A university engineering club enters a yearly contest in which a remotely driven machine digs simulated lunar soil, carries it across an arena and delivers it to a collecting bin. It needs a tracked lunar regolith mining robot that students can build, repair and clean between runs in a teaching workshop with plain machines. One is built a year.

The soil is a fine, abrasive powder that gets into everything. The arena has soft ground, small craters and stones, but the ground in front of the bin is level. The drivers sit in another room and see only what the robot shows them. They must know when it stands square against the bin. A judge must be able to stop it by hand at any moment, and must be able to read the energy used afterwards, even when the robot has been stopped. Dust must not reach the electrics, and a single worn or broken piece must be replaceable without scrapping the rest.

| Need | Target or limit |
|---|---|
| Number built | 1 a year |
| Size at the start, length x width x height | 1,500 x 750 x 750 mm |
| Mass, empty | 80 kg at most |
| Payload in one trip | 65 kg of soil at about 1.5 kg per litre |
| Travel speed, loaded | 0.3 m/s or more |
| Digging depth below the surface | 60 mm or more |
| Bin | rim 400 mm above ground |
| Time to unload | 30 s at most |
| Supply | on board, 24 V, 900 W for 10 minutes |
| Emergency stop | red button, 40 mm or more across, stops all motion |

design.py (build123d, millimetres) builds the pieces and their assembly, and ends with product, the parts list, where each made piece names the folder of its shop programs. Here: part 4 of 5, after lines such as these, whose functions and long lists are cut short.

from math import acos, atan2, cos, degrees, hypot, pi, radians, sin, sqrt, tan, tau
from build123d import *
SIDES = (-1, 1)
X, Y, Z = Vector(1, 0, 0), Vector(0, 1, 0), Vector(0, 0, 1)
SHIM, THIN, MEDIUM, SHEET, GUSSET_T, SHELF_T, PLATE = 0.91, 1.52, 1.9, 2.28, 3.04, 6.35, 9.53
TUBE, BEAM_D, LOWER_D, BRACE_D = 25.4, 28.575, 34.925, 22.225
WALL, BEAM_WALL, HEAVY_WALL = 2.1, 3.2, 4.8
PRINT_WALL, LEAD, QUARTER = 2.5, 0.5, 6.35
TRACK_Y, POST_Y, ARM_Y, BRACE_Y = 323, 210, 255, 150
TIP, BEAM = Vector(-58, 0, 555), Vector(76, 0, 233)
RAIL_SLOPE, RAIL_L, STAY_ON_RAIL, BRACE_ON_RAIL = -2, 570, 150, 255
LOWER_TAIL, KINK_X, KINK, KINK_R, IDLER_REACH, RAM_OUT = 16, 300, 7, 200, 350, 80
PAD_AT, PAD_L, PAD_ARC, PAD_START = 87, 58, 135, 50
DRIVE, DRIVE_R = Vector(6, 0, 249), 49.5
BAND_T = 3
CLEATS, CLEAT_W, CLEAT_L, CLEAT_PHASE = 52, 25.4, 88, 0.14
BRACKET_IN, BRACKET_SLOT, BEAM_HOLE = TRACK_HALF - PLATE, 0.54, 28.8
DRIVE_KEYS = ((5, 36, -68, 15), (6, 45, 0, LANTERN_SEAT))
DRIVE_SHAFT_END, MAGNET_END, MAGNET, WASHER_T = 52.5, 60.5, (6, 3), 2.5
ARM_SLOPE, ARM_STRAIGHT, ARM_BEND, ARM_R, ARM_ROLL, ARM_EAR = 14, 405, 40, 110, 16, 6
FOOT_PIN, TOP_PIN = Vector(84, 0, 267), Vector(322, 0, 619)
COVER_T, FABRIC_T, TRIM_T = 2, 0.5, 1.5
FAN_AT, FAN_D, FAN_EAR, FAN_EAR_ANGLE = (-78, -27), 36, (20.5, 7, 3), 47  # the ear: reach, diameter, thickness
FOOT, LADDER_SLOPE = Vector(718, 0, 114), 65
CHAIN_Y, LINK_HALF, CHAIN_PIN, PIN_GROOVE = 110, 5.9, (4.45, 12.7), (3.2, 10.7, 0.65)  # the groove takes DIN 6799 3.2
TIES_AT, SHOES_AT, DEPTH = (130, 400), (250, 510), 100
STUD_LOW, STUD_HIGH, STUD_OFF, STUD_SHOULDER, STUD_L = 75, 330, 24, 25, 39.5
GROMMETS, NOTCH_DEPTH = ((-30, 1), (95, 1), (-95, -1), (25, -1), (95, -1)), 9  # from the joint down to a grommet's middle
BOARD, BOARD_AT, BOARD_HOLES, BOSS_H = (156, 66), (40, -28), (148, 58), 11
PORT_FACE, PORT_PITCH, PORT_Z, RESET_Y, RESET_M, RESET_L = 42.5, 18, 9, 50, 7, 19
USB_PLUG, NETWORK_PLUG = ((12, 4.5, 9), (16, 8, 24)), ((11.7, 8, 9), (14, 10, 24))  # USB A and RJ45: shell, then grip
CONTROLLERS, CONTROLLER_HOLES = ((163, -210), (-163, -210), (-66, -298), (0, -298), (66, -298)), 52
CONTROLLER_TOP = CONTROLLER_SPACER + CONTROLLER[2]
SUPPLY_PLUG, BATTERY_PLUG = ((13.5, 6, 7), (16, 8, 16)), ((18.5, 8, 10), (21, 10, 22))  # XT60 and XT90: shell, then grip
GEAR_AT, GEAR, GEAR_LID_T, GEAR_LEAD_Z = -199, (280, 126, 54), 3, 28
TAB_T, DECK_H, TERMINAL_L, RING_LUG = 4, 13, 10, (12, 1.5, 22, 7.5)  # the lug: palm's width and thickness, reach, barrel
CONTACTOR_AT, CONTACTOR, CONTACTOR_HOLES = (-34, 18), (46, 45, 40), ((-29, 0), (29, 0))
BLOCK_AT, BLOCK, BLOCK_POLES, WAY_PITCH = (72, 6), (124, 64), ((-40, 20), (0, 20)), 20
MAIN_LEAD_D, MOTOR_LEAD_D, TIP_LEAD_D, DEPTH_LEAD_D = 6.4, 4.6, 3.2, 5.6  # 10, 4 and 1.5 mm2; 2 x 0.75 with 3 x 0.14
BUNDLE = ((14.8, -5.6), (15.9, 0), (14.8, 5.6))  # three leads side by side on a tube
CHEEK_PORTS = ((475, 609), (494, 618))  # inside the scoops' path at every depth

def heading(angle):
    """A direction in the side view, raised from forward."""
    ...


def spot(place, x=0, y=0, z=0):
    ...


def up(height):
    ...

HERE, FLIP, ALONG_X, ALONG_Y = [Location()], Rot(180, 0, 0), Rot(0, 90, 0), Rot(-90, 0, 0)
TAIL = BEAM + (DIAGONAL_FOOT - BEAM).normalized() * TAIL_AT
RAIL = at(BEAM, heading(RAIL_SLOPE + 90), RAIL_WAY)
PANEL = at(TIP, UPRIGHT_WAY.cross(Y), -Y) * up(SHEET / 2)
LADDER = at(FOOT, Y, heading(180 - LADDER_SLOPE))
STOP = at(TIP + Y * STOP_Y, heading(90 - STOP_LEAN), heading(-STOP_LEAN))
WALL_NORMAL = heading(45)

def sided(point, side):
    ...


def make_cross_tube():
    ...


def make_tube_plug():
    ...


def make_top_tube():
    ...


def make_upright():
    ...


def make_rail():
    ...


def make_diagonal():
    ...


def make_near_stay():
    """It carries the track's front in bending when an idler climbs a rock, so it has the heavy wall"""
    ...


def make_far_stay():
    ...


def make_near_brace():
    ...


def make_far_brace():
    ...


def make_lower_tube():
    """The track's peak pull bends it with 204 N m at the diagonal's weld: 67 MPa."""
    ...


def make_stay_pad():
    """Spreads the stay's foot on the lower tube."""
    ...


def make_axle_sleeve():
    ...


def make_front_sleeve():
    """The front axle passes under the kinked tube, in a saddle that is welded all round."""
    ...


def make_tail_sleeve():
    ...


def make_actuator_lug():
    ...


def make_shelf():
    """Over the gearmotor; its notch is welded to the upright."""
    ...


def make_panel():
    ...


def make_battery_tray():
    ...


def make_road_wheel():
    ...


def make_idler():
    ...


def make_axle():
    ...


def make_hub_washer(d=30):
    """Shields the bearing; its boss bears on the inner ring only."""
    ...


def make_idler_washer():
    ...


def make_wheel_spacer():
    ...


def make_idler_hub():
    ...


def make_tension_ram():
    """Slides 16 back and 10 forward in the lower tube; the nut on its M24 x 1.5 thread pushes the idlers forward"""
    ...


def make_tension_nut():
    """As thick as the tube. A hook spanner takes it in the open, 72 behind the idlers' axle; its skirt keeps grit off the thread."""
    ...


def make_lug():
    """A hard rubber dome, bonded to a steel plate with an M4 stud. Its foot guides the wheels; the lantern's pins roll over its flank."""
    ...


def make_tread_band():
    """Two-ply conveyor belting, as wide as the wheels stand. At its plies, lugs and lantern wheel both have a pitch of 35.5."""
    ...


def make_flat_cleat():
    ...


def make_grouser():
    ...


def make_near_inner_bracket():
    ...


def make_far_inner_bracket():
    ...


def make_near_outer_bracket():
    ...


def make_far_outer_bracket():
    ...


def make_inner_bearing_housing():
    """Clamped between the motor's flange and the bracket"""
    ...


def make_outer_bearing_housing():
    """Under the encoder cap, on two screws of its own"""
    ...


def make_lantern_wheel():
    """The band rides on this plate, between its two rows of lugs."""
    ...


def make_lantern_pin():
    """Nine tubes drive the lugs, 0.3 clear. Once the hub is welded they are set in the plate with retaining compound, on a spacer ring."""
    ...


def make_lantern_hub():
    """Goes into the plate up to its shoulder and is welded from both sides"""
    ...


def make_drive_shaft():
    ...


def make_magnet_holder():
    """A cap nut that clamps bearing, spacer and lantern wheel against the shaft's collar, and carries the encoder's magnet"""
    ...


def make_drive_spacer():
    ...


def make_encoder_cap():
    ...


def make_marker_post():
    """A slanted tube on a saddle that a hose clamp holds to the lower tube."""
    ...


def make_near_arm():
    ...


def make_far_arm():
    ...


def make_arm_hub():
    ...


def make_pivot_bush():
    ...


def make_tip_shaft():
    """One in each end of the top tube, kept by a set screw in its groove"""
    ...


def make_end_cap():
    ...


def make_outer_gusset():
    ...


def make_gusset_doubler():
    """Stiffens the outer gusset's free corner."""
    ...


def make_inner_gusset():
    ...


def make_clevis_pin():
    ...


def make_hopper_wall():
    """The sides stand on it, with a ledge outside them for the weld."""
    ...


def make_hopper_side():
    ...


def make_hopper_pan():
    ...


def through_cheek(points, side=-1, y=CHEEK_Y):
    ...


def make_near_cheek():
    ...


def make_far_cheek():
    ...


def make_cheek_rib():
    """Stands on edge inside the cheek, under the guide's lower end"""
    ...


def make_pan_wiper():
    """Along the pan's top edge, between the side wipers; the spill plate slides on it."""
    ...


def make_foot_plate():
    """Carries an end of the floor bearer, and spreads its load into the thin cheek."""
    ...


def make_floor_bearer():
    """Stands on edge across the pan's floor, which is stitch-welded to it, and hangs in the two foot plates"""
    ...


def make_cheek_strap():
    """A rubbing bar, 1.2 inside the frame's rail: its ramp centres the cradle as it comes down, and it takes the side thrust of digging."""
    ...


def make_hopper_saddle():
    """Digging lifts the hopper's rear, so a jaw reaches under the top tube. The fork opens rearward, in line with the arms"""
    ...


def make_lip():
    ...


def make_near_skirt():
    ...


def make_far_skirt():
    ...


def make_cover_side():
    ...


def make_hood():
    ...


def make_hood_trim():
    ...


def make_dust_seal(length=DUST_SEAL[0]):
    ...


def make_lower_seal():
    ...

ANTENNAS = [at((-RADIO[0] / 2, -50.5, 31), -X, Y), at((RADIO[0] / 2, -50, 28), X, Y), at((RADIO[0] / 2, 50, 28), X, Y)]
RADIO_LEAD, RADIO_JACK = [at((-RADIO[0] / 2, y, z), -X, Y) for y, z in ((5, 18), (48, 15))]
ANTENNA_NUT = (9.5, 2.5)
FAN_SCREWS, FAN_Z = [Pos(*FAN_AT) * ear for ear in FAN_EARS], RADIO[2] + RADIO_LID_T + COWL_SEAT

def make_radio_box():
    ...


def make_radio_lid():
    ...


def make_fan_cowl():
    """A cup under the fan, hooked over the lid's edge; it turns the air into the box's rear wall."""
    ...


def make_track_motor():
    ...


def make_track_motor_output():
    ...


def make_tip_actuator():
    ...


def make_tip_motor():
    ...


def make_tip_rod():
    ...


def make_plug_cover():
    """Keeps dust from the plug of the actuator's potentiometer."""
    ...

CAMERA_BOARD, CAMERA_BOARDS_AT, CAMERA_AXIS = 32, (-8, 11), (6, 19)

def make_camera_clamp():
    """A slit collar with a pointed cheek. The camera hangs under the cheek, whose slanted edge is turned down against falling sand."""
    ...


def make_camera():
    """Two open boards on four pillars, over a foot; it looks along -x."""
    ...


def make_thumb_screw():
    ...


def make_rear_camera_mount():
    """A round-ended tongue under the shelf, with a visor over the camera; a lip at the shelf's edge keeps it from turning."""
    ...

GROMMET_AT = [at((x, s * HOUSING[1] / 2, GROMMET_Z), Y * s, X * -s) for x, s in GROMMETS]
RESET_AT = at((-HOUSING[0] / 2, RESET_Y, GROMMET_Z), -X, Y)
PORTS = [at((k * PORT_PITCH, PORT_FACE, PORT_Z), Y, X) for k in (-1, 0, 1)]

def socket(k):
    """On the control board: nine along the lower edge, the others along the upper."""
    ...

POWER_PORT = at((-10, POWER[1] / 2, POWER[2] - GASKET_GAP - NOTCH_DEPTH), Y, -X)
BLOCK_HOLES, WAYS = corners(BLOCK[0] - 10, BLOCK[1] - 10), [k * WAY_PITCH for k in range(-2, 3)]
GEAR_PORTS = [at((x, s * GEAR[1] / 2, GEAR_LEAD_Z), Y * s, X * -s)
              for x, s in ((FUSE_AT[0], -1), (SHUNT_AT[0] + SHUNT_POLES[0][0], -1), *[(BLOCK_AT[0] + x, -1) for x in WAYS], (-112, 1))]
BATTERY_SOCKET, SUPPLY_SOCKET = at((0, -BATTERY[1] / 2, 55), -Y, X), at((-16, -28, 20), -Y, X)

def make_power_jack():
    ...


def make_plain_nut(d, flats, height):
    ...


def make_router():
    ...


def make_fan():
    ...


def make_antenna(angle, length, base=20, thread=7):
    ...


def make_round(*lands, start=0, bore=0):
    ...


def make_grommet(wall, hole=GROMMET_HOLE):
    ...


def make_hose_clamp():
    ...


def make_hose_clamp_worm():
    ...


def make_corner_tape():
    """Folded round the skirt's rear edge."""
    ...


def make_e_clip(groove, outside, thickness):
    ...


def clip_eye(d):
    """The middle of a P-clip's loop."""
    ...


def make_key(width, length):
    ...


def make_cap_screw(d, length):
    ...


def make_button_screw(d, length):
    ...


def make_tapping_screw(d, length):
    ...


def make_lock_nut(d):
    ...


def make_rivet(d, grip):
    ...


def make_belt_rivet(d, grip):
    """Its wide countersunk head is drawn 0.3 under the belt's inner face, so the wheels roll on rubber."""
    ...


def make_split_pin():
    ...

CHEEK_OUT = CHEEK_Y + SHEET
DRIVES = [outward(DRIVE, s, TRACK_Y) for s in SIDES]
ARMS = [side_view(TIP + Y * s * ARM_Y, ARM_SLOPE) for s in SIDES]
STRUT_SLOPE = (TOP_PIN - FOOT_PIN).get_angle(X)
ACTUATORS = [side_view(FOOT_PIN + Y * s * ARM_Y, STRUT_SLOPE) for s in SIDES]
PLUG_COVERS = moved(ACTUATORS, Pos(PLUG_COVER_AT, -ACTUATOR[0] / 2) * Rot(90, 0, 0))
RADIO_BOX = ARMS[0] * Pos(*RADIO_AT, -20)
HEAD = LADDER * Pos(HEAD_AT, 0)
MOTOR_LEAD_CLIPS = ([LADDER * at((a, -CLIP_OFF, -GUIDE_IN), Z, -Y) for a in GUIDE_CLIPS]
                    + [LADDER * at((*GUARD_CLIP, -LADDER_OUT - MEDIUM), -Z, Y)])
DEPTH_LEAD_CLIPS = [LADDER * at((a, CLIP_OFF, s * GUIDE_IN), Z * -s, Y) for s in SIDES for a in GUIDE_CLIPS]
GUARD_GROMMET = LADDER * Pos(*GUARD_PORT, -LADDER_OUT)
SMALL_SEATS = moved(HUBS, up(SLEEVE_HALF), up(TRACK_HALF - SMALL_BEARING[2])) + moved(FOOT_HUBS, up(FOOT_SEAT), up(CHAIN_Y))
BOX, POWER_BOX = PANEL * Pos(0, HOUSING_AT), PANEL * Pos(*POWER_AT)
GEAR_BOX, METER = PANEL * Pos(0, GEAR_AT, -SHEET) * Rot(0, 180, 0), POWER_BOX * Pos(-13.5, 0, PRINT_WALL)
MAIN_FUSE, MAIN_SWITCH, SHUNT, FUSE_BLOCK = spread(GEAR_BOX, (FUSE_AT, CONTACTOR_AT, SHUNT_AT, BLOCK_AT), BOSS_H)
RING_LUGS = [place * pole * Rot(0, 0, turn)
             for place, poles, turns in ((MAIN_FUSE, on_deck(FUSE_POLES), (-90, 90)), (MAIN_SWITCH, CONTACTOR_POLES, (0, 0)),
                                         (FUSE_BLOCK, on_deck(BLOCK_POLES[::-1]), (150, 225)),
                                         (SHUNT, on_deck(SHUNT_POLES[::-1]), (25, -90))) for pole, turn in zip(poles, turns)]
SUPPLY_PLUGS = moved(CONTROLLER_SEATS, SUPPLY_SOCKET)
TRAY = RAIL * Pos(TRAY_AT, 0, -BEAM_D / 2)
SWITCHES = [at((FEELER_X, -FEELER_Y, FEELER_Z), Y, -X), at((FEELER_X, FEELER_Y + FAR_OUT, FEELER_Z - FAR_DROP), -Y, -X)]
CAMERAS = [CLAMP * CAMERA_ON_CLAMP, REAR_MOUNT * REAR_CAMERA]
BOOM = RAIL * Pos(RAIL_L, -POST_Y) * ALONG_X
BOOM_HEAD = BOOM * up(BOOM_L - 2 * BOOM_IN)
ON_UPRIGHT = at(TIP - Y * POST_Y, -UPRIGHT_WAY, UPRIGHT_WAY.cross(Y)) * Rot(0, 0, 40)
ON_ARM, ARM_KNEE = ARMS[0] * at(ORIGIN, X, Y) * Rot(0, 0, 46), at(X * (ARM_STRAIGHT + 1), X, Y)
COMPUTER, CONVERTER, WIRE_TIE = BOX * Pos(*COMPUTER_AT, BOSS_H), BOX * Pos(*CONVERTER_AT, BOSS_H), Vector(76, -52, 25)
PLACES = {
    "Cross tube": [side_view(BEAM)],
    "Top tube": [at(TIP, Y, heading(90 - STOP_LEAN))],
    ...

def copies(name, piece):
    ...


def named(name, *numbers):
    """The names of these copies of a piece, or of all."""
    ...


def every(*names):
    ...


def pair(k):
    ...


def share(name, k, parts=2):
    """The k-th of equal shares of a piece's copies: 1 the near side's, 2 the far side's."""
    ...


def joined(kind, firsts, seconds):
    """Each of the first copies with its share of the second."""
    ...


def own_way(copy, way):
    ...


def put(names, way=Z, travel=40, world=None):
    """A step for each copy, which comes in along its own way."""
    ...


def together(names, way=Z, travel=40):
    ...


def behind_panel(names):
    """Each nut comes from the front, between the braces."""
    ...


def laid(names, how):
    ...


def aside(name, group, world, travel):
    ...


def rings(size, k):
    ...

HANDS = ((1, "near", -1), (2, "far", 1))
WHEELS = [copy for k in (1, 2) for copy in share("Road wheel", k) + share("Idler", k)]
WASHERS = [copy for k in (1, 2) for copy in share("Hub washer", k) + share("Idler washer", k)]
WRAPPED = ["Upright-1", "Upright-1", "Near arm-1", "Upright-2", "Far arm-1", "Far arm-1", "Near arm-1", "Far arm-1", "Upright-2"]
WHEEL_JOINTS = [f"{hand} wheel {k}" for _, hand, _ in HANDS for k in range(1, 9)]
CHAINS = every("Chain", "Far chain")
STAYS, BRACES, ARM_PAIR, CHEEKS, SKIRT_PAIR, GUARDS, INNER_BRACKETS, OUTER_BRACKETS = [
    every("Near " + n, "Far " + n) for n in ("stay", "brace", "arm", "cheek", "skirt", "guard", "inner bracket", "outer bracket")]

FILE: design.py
def frame_steps():
    order = [{"put": ["Cross tube-1"]}, *put(every("Actuator lug"), Y)]
    order += [step for k, _, s in HANDS for step in put([INNER_BRACKETS[k - 1]], world=Y * s, travel=110)]
    order += [*put(every("Rail", "Upright") + BRACES + STAYS, X), *put(every("Top tube"), world=heading(126))]
    for k, hand, s in HANDS:
        order += aside(f"{hand} diagonal", [{"put": [f"Diagonal-{k}"]}, *put([f"Tail sleeve-{k}"], travel=70)], TAIL - BEAM, 80)
        lower = [{"put": [f"Lower tube-{k}"]}, *together(share("Axle sleeve", k), travel=70), *put([f"Front sleeve-{k}"], -Y),
                 *put([f"Stay pad-{k}"], heading(90 - PAD_ARC / 2))]
        order += aside(f"{hand} lower tube", lower, Vector(0, s * 0.25, -1), 40)
        order += put([OUTER_BRACKETS[k - 1]], world=Y * s) + put(share("Tail screw", k))
    return order + put(every("Shelf"), world=-X) + put(every("Battery tray"), -Z) + put(every("Panel"), travel=20)


def switchgear_steps():
    """The contactor gets its lugs before it goes in."""
    lugs, screws = named("Ring lug"), named("Terminal screw")
    contactor = [{"put": ["Contactor-1"]}, *together(lugs[2:4], travel=15), *together(screws[2:4], travel=15)]
    return [{"put": ["Switchgear box-1"]}, *together(every("Fuse holder", "Shunt", "Fuse block"), travel=60),
            *aside("contactor", contactor, own_way("Contactor-1", Z), 60), *together(every("Switchgear screw"), travel=60),
            *together(lugs[:2] + lugs[4:]), *together(screws[:2] + screws[4:]), *put(every("Grommet"), travel=10)]


def electric_steps():
    bolts, nuts = named("Panel screw"), named("Small nut")
    return [*together(every("Controller spacer"), travel=20),
            *put(every("Motor controller", "Actuator controller"), travel=20), *put(every("Controller frame"), travel=28),
            *put(every("Power box")), *together(bolts[4:]),
            *behind_panel(nuts[4:16]), *put(every("Housing base", "Energy meter")), *together(every("Lid insert")),
            *put(every("Reset button"), -Z, 12), *put(every("Reset nut"), travel=10), *together(bolts[:4]),
            *aside("switchgear", switchgear_steps(), own_way("Switchgear box-1", Z), 300), *together(nuts[:4], travel=60),
            *put(every("Switchgear gasket", "Switchgear lid")), *together(named("Small screw")[7:]),
            *together(every("Control board", "Computer", "Converter")), *together(named("Board screw")[:10]),
            *put(every("Tilt sensor"), travel=20),
            *[{"put": [plug], "path": [own_way(plug, Z) * 12, Plane(BOX).z_dir * 40]} for plug in every("USB plug", "Network plug")],
            *put(every("Notch grommet"), Y, 25), *put(["Housing gasket-1", "Housing ring-1", "Housing gasket-2"]),
            *aside("lid", [{"put": ["Housing lid-1"]}, *put(every("Upper window", "Lower window"), -Z)], own_way("Housing lid-1", Z), 40),
            *together(every("Long lid screw", "Short lid screw"), travel=60), *put(every("Power gasket", "Power lid")),
            *together(named("Small screw", 1, 2, 3, 4)),
            *put(every("Stop saddle", "Stop saddle screw")), *together(every("Stop station", "Stop button")),
            *together(named("Small screw", 5, 6)), *put(every("Supply plug"), travel=12),
            *put(every("Battery"), travel=100), *laid(every("Battery strap"), "tied"), *put(every("Battery plug"), travel=15)]


def ladder_steps():
    order = [{"put": ["Ladder plate-1"]}, *together(named("Guide post", 1, 3)), *together(named("Ladder screw", 5, 7)),
             *aside("head shaft", [{"put": ["Head shaft-1"]}, *put(["Motor key-1"]),
                                   *together(every("Ladder motor", "Ladder motor output"), -Z, 110)], Y, 60),
             *together(every("Ladder motor screw")), *together(every("Ladder tie", "Foot axle"), travel=60),
             *together(named("Ladder screw", 1, 3)),
             *aside("far plate", [{"put": ["Ladder plate-2"]}, *together(named("Guide post", 2, 4)),
                                  *together(named("Ladder screw", 6, 8))], Y, 60),
             *together(named("Ladder screw", 2, 4)), *together(every("Take-up screw"))]
    for k, hand, s in HANDS:
        inner, outer = named("Foot seal", *pair(k))
        wheel = [{"put": [f"Foot wheel-{k}"]}, *put([inner]), *[step for n in pair(16 + k) for step in together(rings("Wheel", n))],
                 *put([outer])]
        order += [*together(rings("Shaft", 4 + k)), *put([f"Sprocket key-{k}"], travel=10),
                  *put([f"Head sprocket-{k}", f"End washer-{k}", f"End screw-{k}"]),
                  *aside(f"{hand} foot wheel", wheel, Y * s, 40), *put([f"Wheel spacer-{16 + k}", f"Axle nut-{16 + k}", f"Wear rail-{k}"]),
                  *together(share("Rail screw", k)), *put([GUARDS[k - 1]], world=Y * s), *together(share("Guard screw", k)),
                  *together(share("Return spacer", k)), *put([f"Return rail-{k}"], -Z), *together(share("Return screw", k))]
    order += put(every("Guard grommet"), -Z, 10) + put(["Motor lead clip-3", "Clip screw-7"]) + laid(CHAINS[:1], "wound")
    for k, scoop in enumerate(every("Scoop"), 1):
        plates = named("Scoop end", *pair(k)) + named("Scoop side", *pair(k))
        order += [{"group": f"scoop {k}", "steps": [{"put": [scoop]}, *together(plates, X, 50)]},
                  {"put": [f"@scoop {k}"], "path": [-Y * 4.6, own_way(scoop, Z) * 40]}]
    order += laid(CHAINS[1:], "wound") + [step for k in (1, 2) for step in together(share("Scoop clip", k), -X, 5)]
    order += put(every("Spill plate"), -Y, 80) + [step for k in (1, 2) for step in together(share("Spill rivet", k), travel=10)]
    order += put(every("Side wiper", "Guide shoe") + named("Actuator stud", 1, 2)) + put(every("Guide tie"), travel=340)
    for k, hand, s in HANDS:
        guide = [{"put": [f"Depth guide-{k}"]}, *put([f"Actuator stud-{2 + k}"]),
                 *together([f"Depth actuator-{k}", f"Depth rod-{k}"], Z * -s),
                 *put([f"Stud washer-{2 + k}", f"Stud screw-{2 + k}"], travel=45), *together(share("Guide dowel", k)),
                 *together(share("Depth lead clip", k) + named("Motor lead clip", 1, 2) * (s < 0)),
                 *together(named("Clip screw", *pair(k)) + named("Clip screw", 5, 6) * (s < 0))]
        order += aside(f"{hand} guide", guide, Y * s, 50) + put([f"Stud washer-{k}", f"Stud screw-{k}"], travel=45)
    return order


def cradle_steps():
    """Once riveted, the cover comes off as one: eight screws out, and its sides sprung over the guide screws' heads."""
    order = [{"put": ["Hopper wall-1"]}, *put(every("Hopper side"), world=WALL_NORMAL), *put(every("Hopper pan"), -Z),
             *put(every("Floor bearer"), Y)]
    for k, hand, s in HANDS:
        arm = [{"put": [ARM_PAIR[k - 1]]}, *put([f"Arm hub-{k}"], -X), *put([f"Outer gusset-{k}"], world=Y * s),
               *put([f"Gusset doubler-{k}"], world=Y * s), *together(share("Doubler rivet", k) + [f"Doubler screw-{k}"], travel=10),
               *put([f"Inner gusset-{k}"], world=-Z)]
        order += [*aside(f"{hand} cheek", [{"put": [CHEEKS[k - 1]]}, *put([f"Cheek rib-{k}"], Y)], Y * s, 40),
                  *together(share("Seam rivet", k), travel=10), *aside(f"{hand} arm", arm, Y * s, 40)]
    for k, hand, s in HANDS:
        order += [*put([f"Foot plate-{k}", f"Cheek strap-{k}"], world=Y * s),
                  *together(share("Foot rivet", k), travel=12), *put([f"Bearer screw-{k}"]),
                  {"put": share("Strap screw", k), "path": [Y * s * -40, heading(180 - LADDER_SLOPE) * 700]},
                  *together(share("Clinch nut", k), travel=10),
                  *put([f"Cover side-{k}"], world=X, travel=300), *together(share("Cover screw", k), travel=12),
                  *put([f"Dust seal-{k}", f"Lower seal-{k}", f"Hood trim-{k}"], world=Y * s)]
    antenna = [{"put": ["Rear antenna-1"]}, *put(["Antenna nut-4"], -Z, 15)]
    radio = [{"put": ["Radio box-1"]}, *aside("rear antenna", antenna, own_way("Rear antenna-1", Z), 20),
             *put(every("Bent antenna", "Straight antenna", "Power jack", "Power plug")), *put(every("Large grommet"), travel=10),
             *[{"put": [nut], "path": [own_way(nut, Z) * 11, -Y * 40]} for nut in named("Antenna nut", 1, 2, 3) + every("Jack nut")],
             *put(every("Router")), *together(named("Board screw")[10:]), *put(every("Radio lid", "Fan cowl", "Fan")),
             *together(every("Fan screw") + named("Small screw", 7))]
    return order + [*put(every("Pivot bush"), travel=12), *put(every("Hopper saddle"), -Y),
                    *together(every("Saddle screw")), *put(every("Lip"), world=-WALL_NORMAL), *put(SKIRT_PAIR, Y, 50),
                    *put(["Corner tape-1"]), *put(["Corner tape-2"], -Z), *put(every("Pan wiper")),
                    {"group": "ladder", "steps": ladder_steps()},
                    {"put": ["@ladder"], "path": [heading(90 - LADDER_SLOPE) * 32, heading(180 - LADDER_SLOPE) * 800]},
                    *put(every("Guide shim"), Y, 55), *together(share("Guide screw", 1), travel=12),
                    *together(share("Guide screw", 2), travel=12), *put(every("Tie screw"), travel=20),
                    *put(every("Cheek grommet"), travel=12),
                    *put(every("Hood"), world=heading(60), travel=80), *together(share("Hood rivet", 1), travel=10),
                    *together(share("Hood rivet", 2), travel=10),
                    *aside("radio", radio, heading(90 + ARM_SLOPE), 40), *together(every("Radio screw"), travel=45)]


def actuator_steps():
    camera = [{"put": ["Camera clamp-1"]}, *put(["Camera-1", "Camera screw-1"])]
    order = []
    for k, hand, s in HANDS:
        # Body, rod and motor come assembled
        group = [{"put": [f"Tip actuator-{k}", f"Tip rod-{k}"]}, *put([f"Tip motor-{k}"], Y),
                 *put([f"Plug cover-{k}", f"Plug cover screw-{k}"])]
        if k == 1:
            group += aside("front camera", camera, heading(STRUT_SLOPE), 260) + put(["Clamp screw-1", "Small nut-17"])
        order += [{"group": f"{hand} actuator", "steps": group}, {"put": [f"@{hand} actuator"], "path": [heading(-5) * 100, Y * s * 200]}]
        order += put(named("Clevis pin", k, k + 2)) + put(named("Pin clip", k, k + 2), -X, 12)
    return order


def drive_steps(k, hand, s):
    """The outer bearing is pressed on while the shaft's inner end is still free for the anvil."""
    inner, outer = pair(k)
    shaft = [{"put": [f"Drive shaft-{k}"]}, *together(rings("Shaft", inner), travel=60),
             *put([f"Wheel key-{k}", f"Drive key-{k}"], travel=10)]
    lantern = [{"put": [f"Lantern wheel-{k}"]}, *put([f"Lantern hub-{k}"]), *together(share("Lantern pin", k), travel=70)]
    order = [*aside(f"{hand} lantern", lantern, -X, 100), *aside(f"{hand} shaft", shaft, Y * -s, 105),
             *put([f"Drive spacer-{k}"]), *together(rings("Shaft", outer)), *put([f"Outer bearing housing-{k}"]),
             *together(share("Housing screw", k)), *put([f"Inner bearing housing-{k}"], travel=60),
             {"put": [f"Track motor-{k}", f"Track motor output-{k}"], "path": [Y * s * -45, Z * -90, X * -200]},
             *put(share("Motor screw", k), travel=180)]
    order += put([f"{name}-{k}" for name in ("Magnet holder", "Encoder magnet", "Tube plug", "Encoder cap", "Encoder")])
    return order + together(share("Cap screw", k))


def track_steps(k, hand, s):
    order = put([f"Marker post-{k}"], travel=20) + laid([f"Hose clamp-{k}"], "opened")
    order += put([f"Hose clamp worm-{k}"], world=Y * s, travel=80)  # it comes on its band
    ram = [{"put": [f"Tension ram-{k}"]}, *put([f"Tension nut-{k}"], travel=100), *put([f"Idler hub-{k}"], X)]
    order += aside(f"{hand} ram", ram, heading(KINK), 80)
    order += put([f"Ram bolt-{k}", f"Ram nut-{k}", f"Nut lock screw-{k}"], travel=50) + put(share("Axle", k), world=Y * s, travel=110)
    for n in range(8 * k - 7, 8 * k + 1):
        wheel = [{"put": [WHEELS[n - 1]]}, *together(rings("Wheel", 2 * n - 1)), *put([f"Wheel spacer-{n}"]),
                 *together(rings("Wheel", 2 * n))]
        order += aside(WHEEL_JOINTS[n - 1], wheel, own_way(WHEELS[n - 1], Z), 43)
        order += put([WASHERS[n - 1], f"Axle nut-{n}", f"Axle pin-{n}"], travel=20)
    # The band gets its lugs and cleats on the bench and goes on sideways, with the ram drawn back and the outer wheels off
    cleats = range((k - 1) * CLEATS + 1, k * CLEATS + 1)
    order += [step for n in cleats for step in together(named("Lug", *pair(n)), -Z, 20)] + laid([f"Tread band-{k}"], "wound")
    for n in cleats:
        order += put([f"{'Grouser' if n % 2 else 'Flat cleat'}-{(n + 1) // 2}"], travel=15)
        order += together(named("Lug nut", *pair(n)) + named("Edge rivet", *pair(n)), travel=18)
    return order


def sensor_steps():
    order = []
    for (k, hand, _), mount in zip(HANDS, every("Feeler mount", "Far feeler mount")):
        order += aside(f"{hand} switch", [{"put": [mount]}, *put([f"Feeler switch-{k}"]), *together(share("Switch screw", k))], -X, 40)
        order += together(named("Mount screw", *pair(k)), travel=20)
    return order


def assembly_steps():
    return [*frame_steps(), *[step for hand in HANDS for step in drive_steps(*hand)], *electric_steps(), *sensor_steps(),
            {"group": "cradle", "steps": cradle_steps()}, {"put": ["@cradle"], "path": [heading(ARM_SLOPE) * 15, heading(60) * 500]},
            *put(every("Tip shaft"), travel=130), *put(every("Shaft set screw", "End cap", "End cap screw"), travel=20), *actuator_steps(),
            *[step for hand in HANDS for step in track_steps(*hand)], *put(every("Feeler", "Far feeler"), X, 15),
            *aside("rear camera", [{"put": ["Rear camera mount-1"]}, *put(["Camera-2", "Camera screw-2"])], -X, 40),
            *put(["Mount screw-5"], travel=20),
            *put(["Rail plug-1", "Boom plug-1", "Boom-1", "Boom head-1"]), *together(every("Bump switch", "Bump plunger")),
            *put(every("Bump disc")),
            *laid(every("Tape head", "Tape wrap", "Wide tape", "Cable tie", "Small tie"), "tied")]


def joins():
    """All welds are TIG, with 5356 filler. Screws and plain nuts on metal threads are set with removable threadlocker."""
    frame = [(every("Upright", "Rail", "Diagonal", "Actuator lug", "Panel") + INNER_BRACKETS + OUTER_BRACKETS, every("Cross tube")),
             (every("Upright") + BRACES, every("Top tube")),
             (BRACES, every("Rail")), (STAYS, every("Rail")), (STAYS, every("Stay pad")), (every("Diagonal"), every("Lower tube")),
             (every("Stay pad"), every("Lower tube")), (every("Front sleeve"), every("Lower tube")),
             (every("Axle sleeve"), every("Lower tube")), (every("Tail sleeve"), every("Diagonal")), (every("Shelf"), every("Upright")),
             (every("Upright"), every("Panel")), (every("Rail"), every("Battery tray"))]
    lanterns = [(every("Lantern hub"), every("Lantern wheel"))]
    cradle = [(every("Arm hub"), ARM_PAIR), (every("Outer gusset"), ARM_PAIR), (every("Inner gusset"), ARM_PAIR), (ARM_PAIR, CHEEKS),
              (every("Hopper side"), every("Hopper wall")), (CHEEKS + every("Hopper wall", "Hopper side"), every("Hopper pan")),
              (every("Hopper side"), CHEEKS), (every("Cheek rib"), CHEEKS), (every("Cheek rib"), every("Hopper pan")),
              (every("Floor bearer"), every("Hopper pan")), (every("Scoop end"), every("Scoop")), (every("Scoop side"), every("Scoop"))]
    seats = [f"{where} bearing housing-{k}" for k in (1, 2) for where in ("Inner", "Outer")] + every("Ladder plate")
    # The lid inserts are knurled, and melted in with a hot tip
    pressed = [(every("Wheel outer ring"), WHEELS + every("Foot wheel")), (every("Foot seal"), every("Foot wheel")),
               (every("Shaft inner ring"), every("Drive shaft", "Head shaft")),
               (every("Pivot bush"), every("Arm hub")), (every("Guide shoe"), every("Guide post")),
               (every("Tube plug"), every("Cross tube")), (every("Rail plug"), ["Rail-2"]),
               (every("Clinch nut"), CHEEKS), (every("Lid insert"), every("Housing base")), (every("Guide dowel"), every("Depth guide")),
               (every("USB plug", "Network plug"), every("Computer")), (every("Power plug"), every("Power jack")),
               (every("Supply plug"), named("Motor controller", 1, 2) + every("Actuator controller") + ["Motor controller-3"]),
               (every("Battery plug"), every("Battery"))]
    glued = [(every("Upper window", "Lower window"), every("Housing lid")), (every("Lip"), every("Hopper wall")),
             (SKIRT_PAIR, every("Hopper side")), (every("Corner tape"), SKIRT_PAIR),
             (every("Dust seal"), CHEEKS), (every("Lower seal"), CHEEKS), (every("Shaft outer ring"), seats),
             (every("Pan wiper"), every("Hopper pan")), (every("Side wiper"), every("Spill plate")),
             (every("Encoder magnet"), every("Magnet holder")), (every("Encoder"), every("Encoder cap")),
             (every("Energy meter"), every("Power box")), (every("Tilt sensor"), every("Control board")),
             (every("Lantern pin"), every("Lantern wheel")),
             (["Rail-1", "Boom-1"], every("Boom plug")), (every("Boom", "Bump switch"), every("Boom head")),
             (every("Bump disc"), every("Bump plunger")), (every("Tape head"), ["Feeler switch-2"]),
             (every("Tape wrap", "Wide tape"), WRAPPED[:4]), (every("Hood trim"), every("Cover side"))]
    # The battery straps close by hook and loop
    tied = [(every("Battery strap"), every("Battery")), (every("Battery strap"), every("Battery tray")), (every("Cable tie"), WRAPPED)]
    clamped = [(every("Camera clamp"), ["Tip actuator-1"]), (every("Hose clamp"), every("Marker post")),
               (every("Hose clamp"), every("Lower tube"))]
    snapped = [(every("Grommet"), every("Switchgear box")), (every("Large grommet"), every("Radio box")),
               (every("Cheek grommet"), CHEEKS), (every("Guard grommet"), GUARDS[:1])]
    kinds = (("weld", frame + lanterns + cradle), ("press", pressed), ("glue", glued), ("tie", tied), ("clamp", clamped),
             ("snap", snapped), ("crimp", [(every("Feeler", "Far feeler"), every("Feeler switch"))]))
    return [join for kind, pairs in kinds for firsts, seconds in pairs for join in joined(kind, firsts, seconds)]


def bodies():
    found = {"frame": every("Cross tube"),
             "cradle": ARM_PAIR + CHEEKS + SKIRT_PAIR + named("Board screw")[10:] + ["Small screw-7", "Tape wrap-3", "Large grommet-1"]
             + [copy for name in ("Clevis pin", "Pin clip", "Actuator stud", "Stud washer", "Stud screw") for copy in named(name, 3, 4)]
             + every("Arm hub", "Pivot bush", "Outer gusset", "Inner gusset", "Hopper wall", "Hopper side", "Hopper pan", "Seam rivet",
                     "Foot plate", "Foot rivet", "Hopper saddle", "Saddle screw",
                     "Lip", "Corner tape", "Cover side", "Cover screw", "Clinch nut", "Hood", "Hood rivet", "Dust seal", "Radio box",
                     "Radio lid", "Radio screw", "Router",
                     "Fan", "Fan screw", "Cheek grommet", "Bent antenna", "Straight antenna", "Antenna nut", "Depth guide", "Guide screw",
                     "Depth actuator", "Guide dowel", "Guide shim", "Depth lead clip", "Power jack", "Jack nut", "Power plug",
                     "Gusset doubler", "Doubler rivet", "Doubler screw", "Cheek strap", "Strap screw", "Hood trim", "Lower seal",
                     "Cheek rib", "Pan wiper", "Guide tie", "Tie screw", "Floor bearer", "Bearer screw", "Fan cowl", "Rear antenna")
             + named("Motor lead clip", 1, 2) + named("Clip screw")[:-1] + named("Cable tie", 3, 5, 6, 7, 8),
             "ladder": every("Ladder plate", "Ladder tie", "Ladder screw", "Guide post", "Guide shoe", "Depth rod", "Foot axle",
                             "Take-up screw", "Ladder motor", "Ladder motor screw", "Chain", "Scoop", "Scoop end", "Scoop clip",
                             "Wear rail", "Rail screw", "Guard screw", "Guard grommet", "Spill plate", "Spill rivet", "Side wiper",
                             "Return rail", "Return spacer", "Return screw", "Scoop side", "Far chain")
             + GUARDS + named("Shaft outer ring", 5, 6) + named("Wheel inner ring")[-4:] + ["Motor lead clip-3", "Clip screw-7"]
             + [copy for name in ("Actuator stud", "Stud washer", "Stud screw") for copy in named(name, 1, 2)]
             + [copy for name in ("Wheel spacer", "Axle nut") for copy in named(name, 17, 18)],
             "head": every("Head shaft", "Head sprocket", "End washer", "End screw", "Motor key",
                           "Sprocket key", "Ladder motor output") + named("Shaft inner ring", 5, 6)}
    for k, hand, _ in HANDS:
        found[f"{hand} lantern"] = named("Shaft inner ring", *pair(k)) + share("Lantern pin", k) + [
            f"{name}-{k}" for name in ("Lantern wheel", "Drive shaft", "Drive spacer", "Drive key", "Wheel key", "Magnet holder",
                                       "Lantern hub", "Encoder magnet", "Track motor output")]
        found[f"{hand} actuator"] = [f"{name}-{k}" for name in ("Tip actuator", "Tip motor", "Plug cover", "Plug cover screw")]
        found[f"{hand} rod"] = [f"Tip rod-{k}"]
        found[f"{hand} foot wheel"] = [f"Foot wheel-{k}", *named("Wheel outer ring", *pair(16 + k)), *share("Foot seal", k)]
    found["near actuator"] += ["Camera clamp-1", "Camera-1", "Camera screw-1", "Clamp screw-1", "Small nut-17"]
    return found | {name: [wheel, *named("Wheel outer ring", *pair(k))] for k, (name, wheel) in enumerate(zip(WHEEL_JOINTS, WHEELS), 1)}


def hinge(name, on, moves, point, axis=Y, **more):
    return {"name": name, "type": "hinge", "on": on, "moves": moves, "at": point, "axis": axis, **more}


def joints():
    found = [hinge("tip", "frame", "cradle", TIP, -Y, range=TIP_RANGE),
             {"name": "depth", "type": "slide", "on": "cradle", "moves": "ladder", "at": spot(LADDER, STUD_HIGH),
              "axis": heading(-LADDER_SLOPE), "range": [0, DEPTH]},
             hinge("dig", "ladder", "head", spot(HEAD), -Y)]
    for k, hand, s in HANDS:
        found += [hinge(f"{hand} track", "frame", f"{hand} lantern", spot(DRIVES[k - 1])),
                  hinge(f"{hand} actuator", "frame", f"{hand} actuator", spot(ACTUATORS[k - 1]), -Y),
                  {"name": f"{hand} stroke", "type": "slide", "on": f"{hand} actuator", "moves": f"{hand} rod",
                   "at": TOP_PIN + Y * s * ARM_Y, "axis": heading(STRUT_SLOPE)},
                  hinge(f"{hand} foot wheel", "ladder", f"{hand} foot wheel", FOOT + Y * s * CHAIN_Y, -Y)]
    return found + [hinge(name, "frame", name, spot(seat)) for name, seat in zip(WHEEL_JOINTS, SMALL_SEATS[1::2])]


def couples():
    tracks = [{"follows": WHEEL_JOINTS[n], "drive": f"{hand} track", "between": [WHEELS[n], f"Lantern wheel-{k}"],
               "belt": f"Tread band-{k}"}
              for k, hand, _ in HANDS for n in range(8 * k - 8, 8 * k)]
    return tracks + [{"follows": f"{hand} foot wheel", "drive": "dig", "between": [f"Foot wheel-{k}", f"Head sprocket-{k}"],
                      "belt": CHAINS[k - 1]} for k, hand, _ in HANDS]


def on(body, place, *points):
    return [(body, spot(place, *point)) for point in points]


def fixed(*points):
    return on("frame", Location(), *points)


def on_panel(*points):
    return on("frame", PANEL, *points)


def through(body, port, x=0, y=0, reach=6):
    """Outward through a grommet."""
    return on(body, port, (x, y, -2 - reach), (x, y, -1), (x, y, reach))


def cable(d, colour, *parts):
    points = [point for part in parts for point in part]
    legs = [(b[1] - a[1]) / (b[1] - a[1]).length ** 2 for a, b in zip(points, points[1:])]
    ways = [(a + b).normalized() for a, b in zip(legs[:1] + legs, legs + legs[-1:])]
    return {"d": d, "finish": colour + " plastic", "through": [[body, point, way] for (body, point), way in zip(points, ways)]}


def from_socket(k):
    return on("frame", BOX * Pos(*BOARD_AT) * Pos(*socket(k)), (0, 0, BOSS_H + 2), (0, 0, 24))


def from_housing(start, port, seat):
    """From a point inside, in an arch and out through one of the housing's grommets; seat is the lead's place in it."""
    gland, turn = BOX * GROMMET_AT[port], radians(60 * seat + 180 * (GROMMETS[port][1] > 0))
    x, y = 3.3 * cos(turn), 3.3 * sin(turn)
    arch = (start[-1][1] + spot(gland, x, y, -16)) / 2 + Plane(BOX).z_dir * 16
    return start + [("frame", arch)] + through("frame", gland, x, y)


def along_arm(side, seat):
    """Up an upright, in a loop round the tip axis and forward on the arm, as one of the bundle."""
    (x, y), shift = BUNDLE[seat], 6 * (seat - 1)
    # On the far side it passes outboard of the stop button.
    over = [(-35, -181 + shift, 537), (-27, -180 + shift, 572 + shift)] if side < 0 else [(-40, -193, 537), (-26, -210, 558)]
    points = (on("frame", ON_UPRIGHT, *[(x, y, v) for v in (235, 208, 160, 112, 83, 58)], (x + 6, y + 4, 36)) + fixed(*over)
              + on("cradle", ARMS[0], (40, 34 + shift, -36), (52, 24 + shift / 2, -12 - shift))
              + on("cradle", ON_ARM, *[(x, -y, a) for a in (64, 72, 90, 196, 240)])
              + on("cradle", ARMS[0], (305, 18, -shift)) + on("cradle", ARMS[0] * ARM_KNEE, (x, -y, -6), (x, -y, 4))
              + on("cradle", ARMS[0], (470, 12 + shift, -4 - shift)))
    return [(body, sided(point, side)) for body, point in points]


def in_clip(body, clip, d, way, aside=0):
    """Through a P-clip, up the ladder or down it."""
    eye = spot(clip, *clip_eye(d)) + Plane(LADDER).y_dir * aside
    return [(body, eye + Plane(LADDER).x_dir * way * 7 * s) for s in SIDES]


POLES = (("red", 1), ("black", -1))


def from_lug(k):
    _, _, reach, barrel = RING_LUG
    return on("frame", RING_LUGS[k] * up(barrel / 2 + 0.2), (reach, 0), (reach + 0.5, 0))


def in_gear_box(*points):
    return on("frame", GEAR_BOX, *points)


def from_gear_box(port, x=0, y=0):
    return through("frame", GEAR_BOX * GEAR_PORTS[port], x, y, 3)


def under_beam(k, e, drift):
    """From the panel's front round under the cross tube, closing in on a controller's plug."""
    y = spot(SUPPLY_PLUGS[k]).Y + e
    return fixed(*[BEAM + Y * (y + drift * left) + heading(angle) * 22 for angle, left in ((20, 1), (-25, 0.4), (-70, 0.1), (-115, 0))])


def power_cables():
    """Each controller has a pair of its own from the fuse block."""
    links = [from_lug(1) + in_gear_box((-85, 40, GEAR_LEAD_Z)) + from_lug(2)[::-1], from_lug(3) + from_lug(4)[::-1],
             from_lug(5) + from_lug(6)[::-1]]
    found = [cable(MAIN_LEAD_D, colour, link) for colour, link in zip(("red", "red", "black"), links)]
    bows = (((-100, -84, 31), (-140, -100, 44), (-161, -123, 70)), ((-83, -96, 29), (-141, -102, 36), (-157, -127, 64)))
    for port, (colour, pole) in enumerate(POLES):
        e = pole * 3.2
        found.append(cable(MAIN_LEAD_D, colour, from_lug(-port), from_gear_box(port), in_gear_box(*bows[port]),
                           on("frame", TRAY * BATTERY_SOCKET * Pos(pole * 5.5, 0, BATTERY_PLUG[1][2]), (0, 0, 2), (0, 0, 0))))
        near = in_gear_box((22 + e, -86 - e, 23), (-20, -86 - e, 18), (-110, -86 - e, 18), (-136, -80 - e, 10), (-147 + e, -73 - e, -16))
        far_side = in_gear_box((122 + e, -86 + e, 26), (150, -87 + e, 21), (171, -80 + e, 9), (179 + e, -74 + e, -16))
        routes = {0: near, 4: in_gear_box((40 + e, -90 - e, 26), (-10 + e, -116 - e, 24)) + under_beam(4, e, 10),
                  3: in_gear_box((56 + e, -96, 26)) + under_beam(3, e, 6), 2: under_beam(2, e, 2), 1: far_side}
        for way, (k, route) in enumerate(routes.items()):
            found.append(cable(MOTOR_LEAD_D, colour,
                               on("frame", FUSE_BLOCK * Pos(WAYS[way] + pole * 4.5, -BLOCK[1] / 2, GEAR_LEAD_Z - BOSS_H), (0, 0), (0, -3)),
                               from_gear_box(2 + way, pole * MOTOR_LEAD_D / 2), route,
                               on("frame", SUPPLY_PLUGS[k] * Pos(-e, 0, SUPPLY_PLUG[1][2]), (0, 0, 0.5), (0, 0, 0))))
    return found


def meter_cables():
    """The meter's supply from the 3 A fuse, and its three-core sense and return lead from the shunt."""
    supply = on("frame", MAIN_FUSE, (-20, 27, 7), (-20, 34, 7))
    sense = on("frame", SHUNT, (0, 0, DECK_H - 1), (-1, 1, 20)) + in_gear_box((-70, -4, 42), (-100, 26, 38))
    return [cable(2.6, colour, start, from_gear_box(-1, x, -1),
                  on_panel((114 + x, -90, -24), (132 + x, -64 - x, 4), (156 - x, -70 - x, 28)),
                  through("frame", POWER_BOX * POWER_PORT, x, -1)[::-1], on("frame", METER, (3.5 - x, 10, 28), (3.5 - x, 2, 22)))
            for colour, x, start in (("red", 3, supply), ("black", -3, sense))]

def motor_cables():
    found, port, clipped_d = [], through_cheek(CHEEK_PORTS, -1, CHEEK_OUT)[0] * FLIP, 2 * MOTOR_LEAD_D
    for seat, (colour, pole) in enumerate(POLES):
        e = pole * MOTOR_LEAD_D / 2
        for k, hand, s in HANDS:
            found.append(cable(MOTOR_LEAD_D, colour,
                               on_panel(*[(-s * x + e, y, z) for x, y, z in ((160, -200, CONTROLLER_TOP), (162, -198, 52), (160, -216, 82),
                                                                             (142, -238, 84))], (-s * 110, -262 + e, 76)),
                               fixed((DRIVE.X + e, s * 83, 272), (DRIVE.X + e, s * 87, 246), (DRIVE.X + e, s * 107, 238))))
            found.append(cable(TIP_LEAD_D, colour,
                               on_panel((-s * 16 + e, -288, CONTROLLER_TOP), (-s * 18 + e, -287, 36), (-s * 42, -272 + e, 45),
                                        (-s * 150, -286 + e, 6), (-s * 186, -284 + e, -20)),
                               fixed((58 + e, s * 206, 336), (46 + e, s * 232, 366)),
                               on(f"{hand} actuator", ACTUATORS[k - 1], (112, 90 + e, s * 12), (136 + e, 68, s * 10), (122, 46 - e, s * 4),
                                  (94, 44 - e, 0))))
        # Between the clips on the guide and on the guard, the ladder motor's leads roll in a loop of 23 radius.
        found.append(cable(MOTOR_LEAD_D, colour,
                           on_panel((80 + e, -288, CONTROLLER_TOP), (82 + e, -287, 37), (102, -268 + e, 47), (150, -264 + e, 30),
                                    (188, -258 + e, 18)), along_arm(-1, seat),
                           on("cradle", Location(), (404 + e, -259, 652), (428 + e, -234, 620), (468 + e, -200, 609)),
                           through("cradle", port, e, 0, 8), on("cradle", LADDER, (530, e - 20, -153)),
                           *[in_clip("cradle", clip, clipped_d, -1, e) for clip in MOTOR_LEAD_CLIPS[:2]],
                           on("cradle", LADDER, (394, e - 25, -153)), on("ladder", LADDER, (372, e - 22, -130), (394, e - 18, -107)),
                           in_clip("ladder", MOTOR_LEAD_CLIPS[2], clipped_d, 1, e), on("ladder", LADDER, (470, e - 16, -109)),
                           on("ladder", GUARD_GROMMET, (-1, e, -7), (0, e, 0), (0, e, 8), (0, e, 22))))
    return found


def actuator_cables():
    found = []
    for k, hand, s in HANDS:
        port = through_cheek(CHEEK_PORTS, s, CHEEK_OUT)[1] * FLIP
        found.append(cable(DEPTH_LEAD_D, "black",
                           on_panel((-66 - s * 12, -288, CONTROLLER_TOP), (-66 - s * 13, -287, 37), (-66 - s * 32, -274, 47),
                                    (-33 - s * 86, -266, 32), (-s * 140, -260, 12), (-s * 184, -256, 8)),
                           along_arm(s, 2)[:-1],
                           on("cradle", Location(), (392, s * 215, 690), (412, s * 198, 648), (474, s * 194, 626)),
                           through("cradle", port, 0, 0, 8), on("cradle", LADDER, (530, 18, s * 153)),
                           *[in_clip("cradle", DEPTH_LEAD_CLIPS[n - 1], DEPTH_LEAD_D, -1) for n in pair(k)],
                           on("cradle", LADDER, (390, 20, s * 155), (345, 2, s * 153), (305, 12, s * 146), (293, 17, s * 140))))
        found.append(cable(4.6, "black", on_panel((17 - s * 5, -318, 20)),
                           fixed((48, s * 30, 215), (62, s * 80, 190), (94, s * 135, 202), (100, s * 160, 232), (103, s * 190, 262),
                                 (116, s * 232, 262)),
                           on(f"{hand} actuator", PLUG_COVERS[k - 1], (-38, 0, 14), (-22, 0, 14), (-12, 0, 13), (-10, 0, 0))))
    return found


def over_housing(k, seat, aside):
    """From one of the board's sockets, in a bow above the housing and through the tie there."""
    tie = PLACES["Small tie"][0]
    return (from_housing(from_socket(k) + on("frame", BOX, (40, 20, 40)), 0, seat) + on_panel((-24, -40, 22 + aside), (20, -30, 25 + aside))
            + on("frame", tie, (0, aside, -8), (0, aside, 8)))


def to_camera(body, camera):
    """Between the pillars to the socket on the rear board."""
    return on(body, camera * Pos(CAMERA_BOARDS_AT[1] - 3, *CAMERA_AXIS), (0, -4, 24), (0, 0, 15), (0, 0, 8))


def signal_cables():
    found = []
    for k, hand, s in HANDS:
        port, (feeler, encoder, track) = (4, (8, 7, 6)) if s < 0 else (2, (0, 1, 2))
        slot = BEAM + (TAIL - BEAM) * BRACKET_SLOT
        found.append(cable(2.6, "black", from_housing(from_socket(encoder), port, 0), on_panel((-s * 102, -290, 6), (-s * 112, -320, 10)),
                           fixed((56, s * 150, 208), (78, s * 235, 200), *[(slot.X, s * y, slot.Z) for y in (268, 282, 294)],
                                 (slot.X - 15, s * TRACK_Y, slot.Z - 13),
                                 *[(slot.X, s * y, slot.Z) for y in (352, 364, 374)], (60, s * 390, 218), (30, s * 399, 230),
                                 (12, s * 395, 243))))
        found.append(cable(2.6, "orange", from_housing(from_socket(feeler), port, 1), on_panel((-s * 112, -268, 30)),
                           fixed((-4, s * 160, 300)), on("frame", SWITCHES[k - 1], (-23, s * 8, 10), (-13, s * 4, 0))))
        found.append(cable(2.6, "white", from_housing(from_socket(track), port, 2),
                           on_panel((-s * 112, -270, 8), (-s * 132, -258, 7), (-s * 140, -230, 7))))
    for seat, (x, y) in enumerate(CONTROLLERS[2:]):
        found.append(cable(2.6, "white", from_housing(from_socket(3 + seat), 3, seat),
                           on_panel(((x + 40) / 2, -268, 14), (x + 15, y + 20, 14))))
    for seat, (k, x) in enumerate(((10, -50), (11, 8)), 3):
        found.append(cable(2.6, "green", from_housing(from_socket(k), 3, seat), on_panel(((x + 25) / 2, -268, 20), (x, -278, 20))))
    plugs = [on("frame", COMPUTER * port, (0, 0, USB_PLUG[1][2]), (0, -3, 36), (0, -16, 42)) for port in PORTS]
    under = fixed((52, -104, 222), (76, -130, 208), (98, -166, 222), (100, -182, 252))
    spiral = on("frame", BOOM, *[(-6.4 * cos(k * pi / 3), 6.4 * sin(k * pi / 3), 29 + 10 * k) for k in range(29)])
    found += [
        cable(2.6, "white", from_housing(from_socket(12), 4, 3), on_panel((100, -276, 10), (100, -300, 10)), under,
              on("frame", RAIL, (110, -192, 10), (255, -191, 4), (330, -202, 14), (420, -207, 16), (RAIL_L, -POST_Y, 18),
                 (RAIL_L + 18, -POST_Y - 4, 10)),
              spiral, on("frame", BOOM_HEAD, (0, -16, 8), (0, -17, 29), (0, -6.4, 52))),
        cable(2.6, "red", from_housing(plugs[1] + on("frame", BOX, (-50, 48, 44), (60, -30, 42)), 4, 4), on_panel((101, -300, 14)), under,
              fixed((122, -228, 282)),
              on("near actuator", ACTUATORS[0], (60, -12, -16), (112, -16, -15), (130, -21, -9), (160, -20, 4), (186, -19, 16),
                 (206, -23, 25)), to_camera("near actuator", CAMERAS[0])),
        cable(2.6, "black", from_housing(plugs[0] + on("frame", BOX, (-96, 48, 44), (-96, -40, 36)), 2, 3), on_panel((-100, -270, 40)),
              fixed((-22, 108, 280), (-28, 128, 250), (-24, 165, 226), (-28, 204, 228)), to_camera("frame", CAMERAS[1])),
        cable(3.6, "grey", plugs[2][:2], on("frame", BOX, (-44, 68, 20)), through("frame", BOX * GROMMET_AT[0], -3.3),
              on_panel((-10, -52, 12), (120, -40, 16), (168, -40, 4)), fixed((-36, -169, 545), (-38, -170, 590)),
              on("cradle", RADIO_BOX * RADIO_LEAD, (-22, 36, 36), (-2, 6, 18), (0, 0, 5), (0, 0, -4), (0, 0, -17))),
        cable(2.6, "red", from_housing(from_socket(13), 0, 3), on_panel((-60, -56, 20), (-150, -40, 22)),
              on("frame", STOP, (-24, -8, -16), (-38, 12, 12), (-33, 14, 30), (-19, 12, 32))),
        cable(2.6, "red", from_housing(on("frame", CONVERTER, (12, 12, 18), (8, 14, 27), (-52, 22, 24)), 0, 4),
              on_panel((-60, -56, 24), (-150, -40, 26)), on("frame", STOP, (-28, -8, -16), (-42, 12, 12), (-35, 14, 33), (-19, 8, 32))),
        cable(2.6, "white", from_socket(17), on("frame", BOX, (60, 8, 38), (-40, 20, 40), (-90, 40, 36), (-105, RESET_Y, 26)),
              on("frame", BOX * RESET_AT, (0, 0, -RESET_L))),
        cable(2.6, "blue", from_socket(9), on("frame", COMPUTER, (38, 12, 24), (24, 10, 20), (24, 10, 10))),
        cable(2.6, "red", from_socket(14), on("frame", CONVERTER, (2, -29, 20), (0, -20, 12))),
        cable(2.6, "red", on("frame", CONVERTER, (-25, 8, 10), (-50, 6, 22)),
              on("frame", COMPUTER, (10, 16, 24), (-20, -8, 12), (-22, -12, 1.6))),
        cable(2.6, "green", from_housing(on("frame", CONVERTER, (18, 10, 18), (20, 14, 28)), 1, 3),
              on_panel((106, -62, 22), (150, -68, 38)), through("frame", POWER_BOX * POWER_PORT, 0, 3)[::-1],
              on("frame", METER, (3.5, 6, 31), (3.5, -6, 22))),
        cable(2.6, "blue", over_housing(15, 1, -1.4), on_panel((106, -66, 8), (110, -92, -28)), from_gear_box(7, 0, 3)[::-1],
              in_gear_box((-100, 36, 44), (-76, 24, 44)), on("frame", MAIN_SWITCH, (-CONTACTOR[0] / 2, 0, 32))),
        cable(2.6, "green", over_housing(16, 2, 1.4), on_panel((140, -62, 22), (174, -40, 6)), fixed((-39, -175, 545), (-42, -180, 592)),
              on("cradle", RADIO_BOX * RADIO_JACK, (-70, 12, 44), (-14, 2, 40), (-2, 0, 35), (0, 0, 26)))]
    return found


def radio_cables():
    top = BOSS_H + 1.6
    found = [cable(1.8, "black", on("cradle", RADIO_BOX * port, (0, 0, -7), (0, 0, -17)),
                   on("cradle", RADIO_BOX, (x, y, top + 7), (x, y, top)))
             for port, (x, y) in zip(ANTENNAS, ((-36, -36), (36, -36), (36, 36)))]
    x, y = FAN_AT
    return found + [cable(2, "red", on("cradle", RADIO_BOX, (x, y, FAN_Z), (x + 3, y, 34), (x + 11, y, 30), (-52, y, 29), (-40, y, 21),
                                       (-39, y, top))),
                    cable(2, "red", on("cradle", RADIO_BOX * RADIO_JACK, (0, 0, -13)),
                          on("cradle", RADIO_BOX, (-46, 47, 19), (-34, 36, 21), (-32, 33, top)))]


def cables():
    return power_cables() + meter_cables() + motor_cables() + actuator_cables() + signal_cables() + radio_cables()


TIP_RANGE, PAYLOAD = [-5, 91], 65
ALUMINIUM, ALUMINIUM_SHEET, ACETAL, STAINLESS = "aluminium 6061-T6", "aluminium 5052-H32", "acetal (POM)", "stainless steel 303"
YELLOW, WHITE, BLACK = "#e4e21c plastic", "#e6e2de plastic", "black plastic"
TRACK_MOTOR = "geared DC motor 24 V 250 W, 64:1, 75 rpm, flanged, keyed hollow output 15"
LADDER_MOTOR = "right-angle geared DC motor 24 V 250 W, 60:1, 80 rpm, keyed hollow output 3/4 in"
TIP_ACTUATOR = "linear actuator 24 V 2000 N, stroke 300, 400 closed, 15 mm/s, self-locking, with end switches and potentiometer, IP65"
DEPTH_ACTUATOR = "tubular linear actuator 24 V 500 N, stroke 100, 12 mm/s, self-locking, with end switches and potentiometer"
HOSE_CLAMP = "hose clip, worm-drive band 32-50, 9 wide"
ROLLER_CHAIN = "roller chain 08B-1, 126 links, 36 pins extended to the {}, with clip grooves"
STOP_STATION, BUMP_SWITCH = "emergency stop switch, 50 mm mushroom, 2 NC 24 V 6 A", "plunger limit switch, 16 mm, 24 V 1 A"

if __name__ == "__main__":
    assembly = Compound(children=[
        *copies("Cross tube", make_cross_tube()),  # Cross tube
        *copies("Top tube", make_top_tube()),  # Top tube
        *copies("Upright", make_upright()),  # Upright
        *copies("Rail", make_rail()),  # Rail
        *copies("Diagonal", make_diagonal()),  # Diagonal
        *copies("Near stay", make_near_stay()),  # Near stay
        *copies("Far stay", make_far_stay()),  # Far stay
        *copies("Near brace", make_near_brace()),  # Near brace
        *copies("Far brace", make_far_brace()),  # Far brace
        *copies("Lower tube", make_lower_tube()),  # Lower tube
        *copies("Stay pad", make_stay_pad()),  # Stay pad
        *copies("Axle sleeve", make_axle_sleeve()),  # Axle sleeve
        *copies("Front sleeve", make_front_sleeve()),  # Front sleeve
        *copies("Tail sleeve", make_tail_sleeve()),  # Tail sleeve
        *copies("Actuator lug", make_actuator_lug()),  # Actuator lug
        *copies("Shelf", make_shelf()),  # Shelf
        *copies("Panel", make_panel()),  # Panel
        *copies("Battery tray", make_battery_tray()),  # Battery tray
        *copies("Tube plug", make_tube_plug()),  # Tube plug
        *copies("Rail plug", make_round((BEAM_D - 2 * WALL + 0.5, 0), (BEAM_D, 3), start=-12)),  # Rail plug
        *copies("Road wheel", make_road_wheel()),  # Road wheel
        *copies("Idler", make_idler()),  # Idler
        *copies("Wheel inner ring", make_round((12.5, 7), bore=8)),  # Wheel inner ring
        *copies("Wheel outer ring", make_round((22, 7), bore=13.1)),  # Wheel outer ring
        *copies("Wheel spacer", make_wheel_spacer()),  # Wheel spacer
        *copies("Axle", make_axle()),  # Axle
        *copies("Hub washer", make_hub_washer()),  # Hub washer
        *copies("Idler washer", make_idler_washer()),  # Idler washer
        *copies("Axle nut", make_lock_nut(8)),  # Axle nut
        *copies("Axle pin", make_split_pin()),  # Axle pin
        *copies("Idler hub", make_idler_hub()),  # Idler hub
        *copies("Tension ram", make_tension_ram()),  # Tension ram
        *copies("Tension nut", make_tension_nut()),  # Tension nut
        *copies("Nut lock screw", make_round((5, 0), start=-8)),  # Nut lock screw
        *copies("Ram bolt", make_button_screw(6, 45)),  # Ram bolt
        *copies("Ram nut", make_lock_nut(6)),  # Ram nut
        *copies("Marker post", make_marker_post()),  # Marker post
        *copies("Hose clamp", make_hose_clamp()),  # Hose clamp
        *copies("Hose clamp worm", make_hose_clamp_worm()),  # Hose clamp worm
        *copies("Tread band", make_tread_band()),  # Tread band
        *copies("Grouser", make_grouser()),  # Grouser
        *copies("Flat cleat", make_flat_cleat()),  # Flat cleat
        *copies("Lug", make_lug()),  # Lug
        *copies("Lug nut", make_plain_nut(4, 7, 3.2)),  # Lug nut
        *copies("Edge rivet", make_belt_rivet(3, THIN + BAND_T)),  # Edge rivet
        *copies("Near inner bracket", make_near_inner_bracket()),  # Near inner bracket
        *copies("Near outer bracket", make_near_outer_bracket()),  # Near outer bracket
        *copies("Far inner bracket", make_far_inner_bracket()),  # Far inner bracket
        *copies("Far outer bracket", make_far_outer_bracket()),  # Far outer bracket
        *copies("Tail screw", make_button_screw(6, 25)),  # Tail screw
        *copies("Inner bearing housing", make_inner_bearing_housing()),  # Inner bearing housing
        *copies("Outer bearing housing", make_outer_bearing_housing()),  # Outer bearing housing
        *copies("Housing screw", make_button_screw(5, 12)),  # Housing screw
        *copies("Shaft inner ring", make_round((19.2, 7), bore=15)),  # Shaft inner ring
        *copies("Shaft outer ring", make_round((28, 7), bore=19.7)),  # Shaft outer ring
        *copies("Drive shaft", make_drive_shaft()),  # Drive shaft
        *copies("Drive spacer", make_drive_spacer()),  # Drive spacer
        *copies("Lantern wheel", make_lantern_wheel()),  # Lantern wheel
        *copies("Lantern hub", make_lantern_hub()),  # Lantern hub
        *copies("Lantern pin", make_lantern_pin()),  # Lantern pin
        *copies("Drive key", make_key(*DRIVE_KEYS[0][:2])),  # Drive key
        *copies("Wheel key", make_key(*DRIVE_KEYS[1][:2])),  # Wheel key
        *copies("Track motor", make_track_motor()),  # Track motor
        *copies("Track motor output", make_track_motor_output()),  # Track motor output
        *copies("Encoder cap", make_encoder_cap()),  # Encoder cap
        *copies("Motor screw", make_cap_screw(4, 16)),  # Motor screw
        *copies("Cap screw", make_cap_screw(4, 16)),  # Cap screw
        *copies("Encoder", make_round((21, 10))),  # Encoder
        *copies("Magnet holder", make_magnet_holder()),  # Magnet holder
        *copies("Encoder magnet", make_round(MAGNET)),  # Encoder magnet
        *copies("Tip shaft", make_tip_shaft()),  # Tip shaft
        *copies("Shaft set screw", make_round((5, 0), start=-6)),  # Shaft set screw
        *copies("End cap", make_end_cap()),  # End cap
        *copies("End cap screw", make_button_screw(6, 16)),  # End cap screw
        *copies("Near arm", make_near_arm()),  # Near arm
        *copies("Far arm", make_far_arm()),  # Far arm
        *copies("Arm hub", make_arm_hub()),  # Arm hub
        *copies("Pivot bush", make_pivot_bush()),  # Pivot bush
        *copies("Outer gusset", make_outer_gusset()),  # Outer gusset
        *copies("Inner gusset", make_inner_gusset()),  # Inner gusset
        *copies("Gusset doubler", make_gusset_doubler()),  # Gusset doubler
        *copies("Doubler rivet", make_rivet(3, 2 * GUSSET_T)),  # Doubler rivet
        *copies("Doubler screw", make_button_screw(5, 6)),  # Doubler screw
        *copies("Tip actuator", make_tip_actuator()),  # Tip actuator
        *copies("Tip motor", make_tip_motor()),  # Tip motor
        *copies("Tip rod", make_tip_rod()),  # Tip rod
        *copies("Clevis pin", make_clevis_pin()),  # Clevis pin
        *copies("Pin clip", make_e_clip(6, 12, 0.7)),  # Pin clip
        *copies("Plug cover", make_plug_cover()),  # Plug cover
        *copies("Plug cover screw", make_cap_screw(4, 16)),  # Plug cover screw
        *copies("Camera clamp", make_camera_clamp()),  # Camera clamp
        *copies("Clamp screw", make_cap_screw(4, 20)),  # Clamp screw
        *copies("Camera", make_camera()),  # Camera
        *copies("Camera screw", make_thumb_screw()),  # Camera screw
        *copies("Rear camera mount", make_rear_camera_mount()),  # Rear camera mount
        *copies("Hopper wall", make_hopper_wall()),  # Hopper wall
        *copies("Hopper side", make_hopper_side()),  # Hopper side
        *copies("Hopper pan", make_hopper_pan()),  # Hopper pan
        *copies("Near cheek", make_near_cheek()),  # Near cheek
        *copies("Far cheek", make_far_cheek()),  # Far cheek
        *copies("Cheek rib", make_cheek_rib()),  # Cheek rib
        *copies("Pan wiper", make_pan_wiper()),  # Pan wiper
        *copies("Seam rivet", make_rivet(3, SHEET + THIN)),  # Seam rivet
        *copies("Foot plate", make_foot_plate()),  # Foot plate
        *copies("Foot rivet", make_rivet(3, SHEET + QUARTER)),  # Foot rivet
        *copies("Floor bearer", make_floor_bearer()),  # Floor bearer
        *copies("Bearer screw", make_button_screw(5, 20)),  # Bearer screw
        *copies("Cheek strap", make_cheek_strap()),  # Cheek strap
        *copies("Strap screw", make_button_screw(5, 20)),  # Strap screw
        *copies("Hopper saddle", make_hopper_saddle()),  # Hopper saddle
        *copies("Saddle screw", make_button_screw(5, 12)),  # Saddle screw
        *copies("Lip", make_lip()),  # Lip
        *copies("Near skirt", make_near_skirt()),  # Near skirt
        *copies("Far skirt", make_far_skirt()),  # Far skirt
        *copies("Corner tape", make_corner_tape()),  # Corner tape
        *copies("Cover side", make_cover_side()),  # Cover side
        *copies("Cover screw", make_button_screw(4, 8)),  # Cover screw
        *copies("Clinch nut", make_round((5.4, 0), (7.9, 2), start=-0.9, bore=4)),  # Clinch nut
        *copies("Cheek grommet", make_grommet(SHEET)),  # Cheek grommet
        *copies("Hood", make_hood()),  # Hood
        *copies("Hood rivet", make_rivet(3, 2 * COVER_T)),  # Hood rivet
        *copies("Hood trim", make_hood_trim()),  # Hood trim
        *copies("Dust seal", make_dust_seal()),  # Dust seal
        *copies("Lower seal", make_lower_seal()),  # Lower seal
        *copies("Radio box", make_radio_box()),  # Radio box
        *copies("Radio lid", make_radio_lid()),  # Radio lid
        *copies("Radio screw", make_tapping_screw(4.2, 38)),  # Radio screw
        *copies("Router", make_router()),  # Router
        *copies("Fan cowl", make_fan_cowl()),  # Fan cowl
        *copies("Fan", make_fan()),  # Fan
        *copies("Fan screw", make_tapping_screw(2.9, 16)),  # Fan screw
        *copies("Rear antenna", make_antenna(84, 52, 29, 9.5)),  # Rear antenna
        *copies("Bent antenna", make_antenna(82, 60)),  # Bent antenna
        *copies("Straight antenna", make_antenna(12, 80)),  # Straight antenna
        *copies("Antenna nut", make_round(ANTENNA_NUT, bore=QUARTER)),  # Antenna nut
        *copies("Power jack", make_power_jack()),  # Power jack
        *copies("Jack nut", make_plain_nut(8, 13, 4)),  # Jack nut
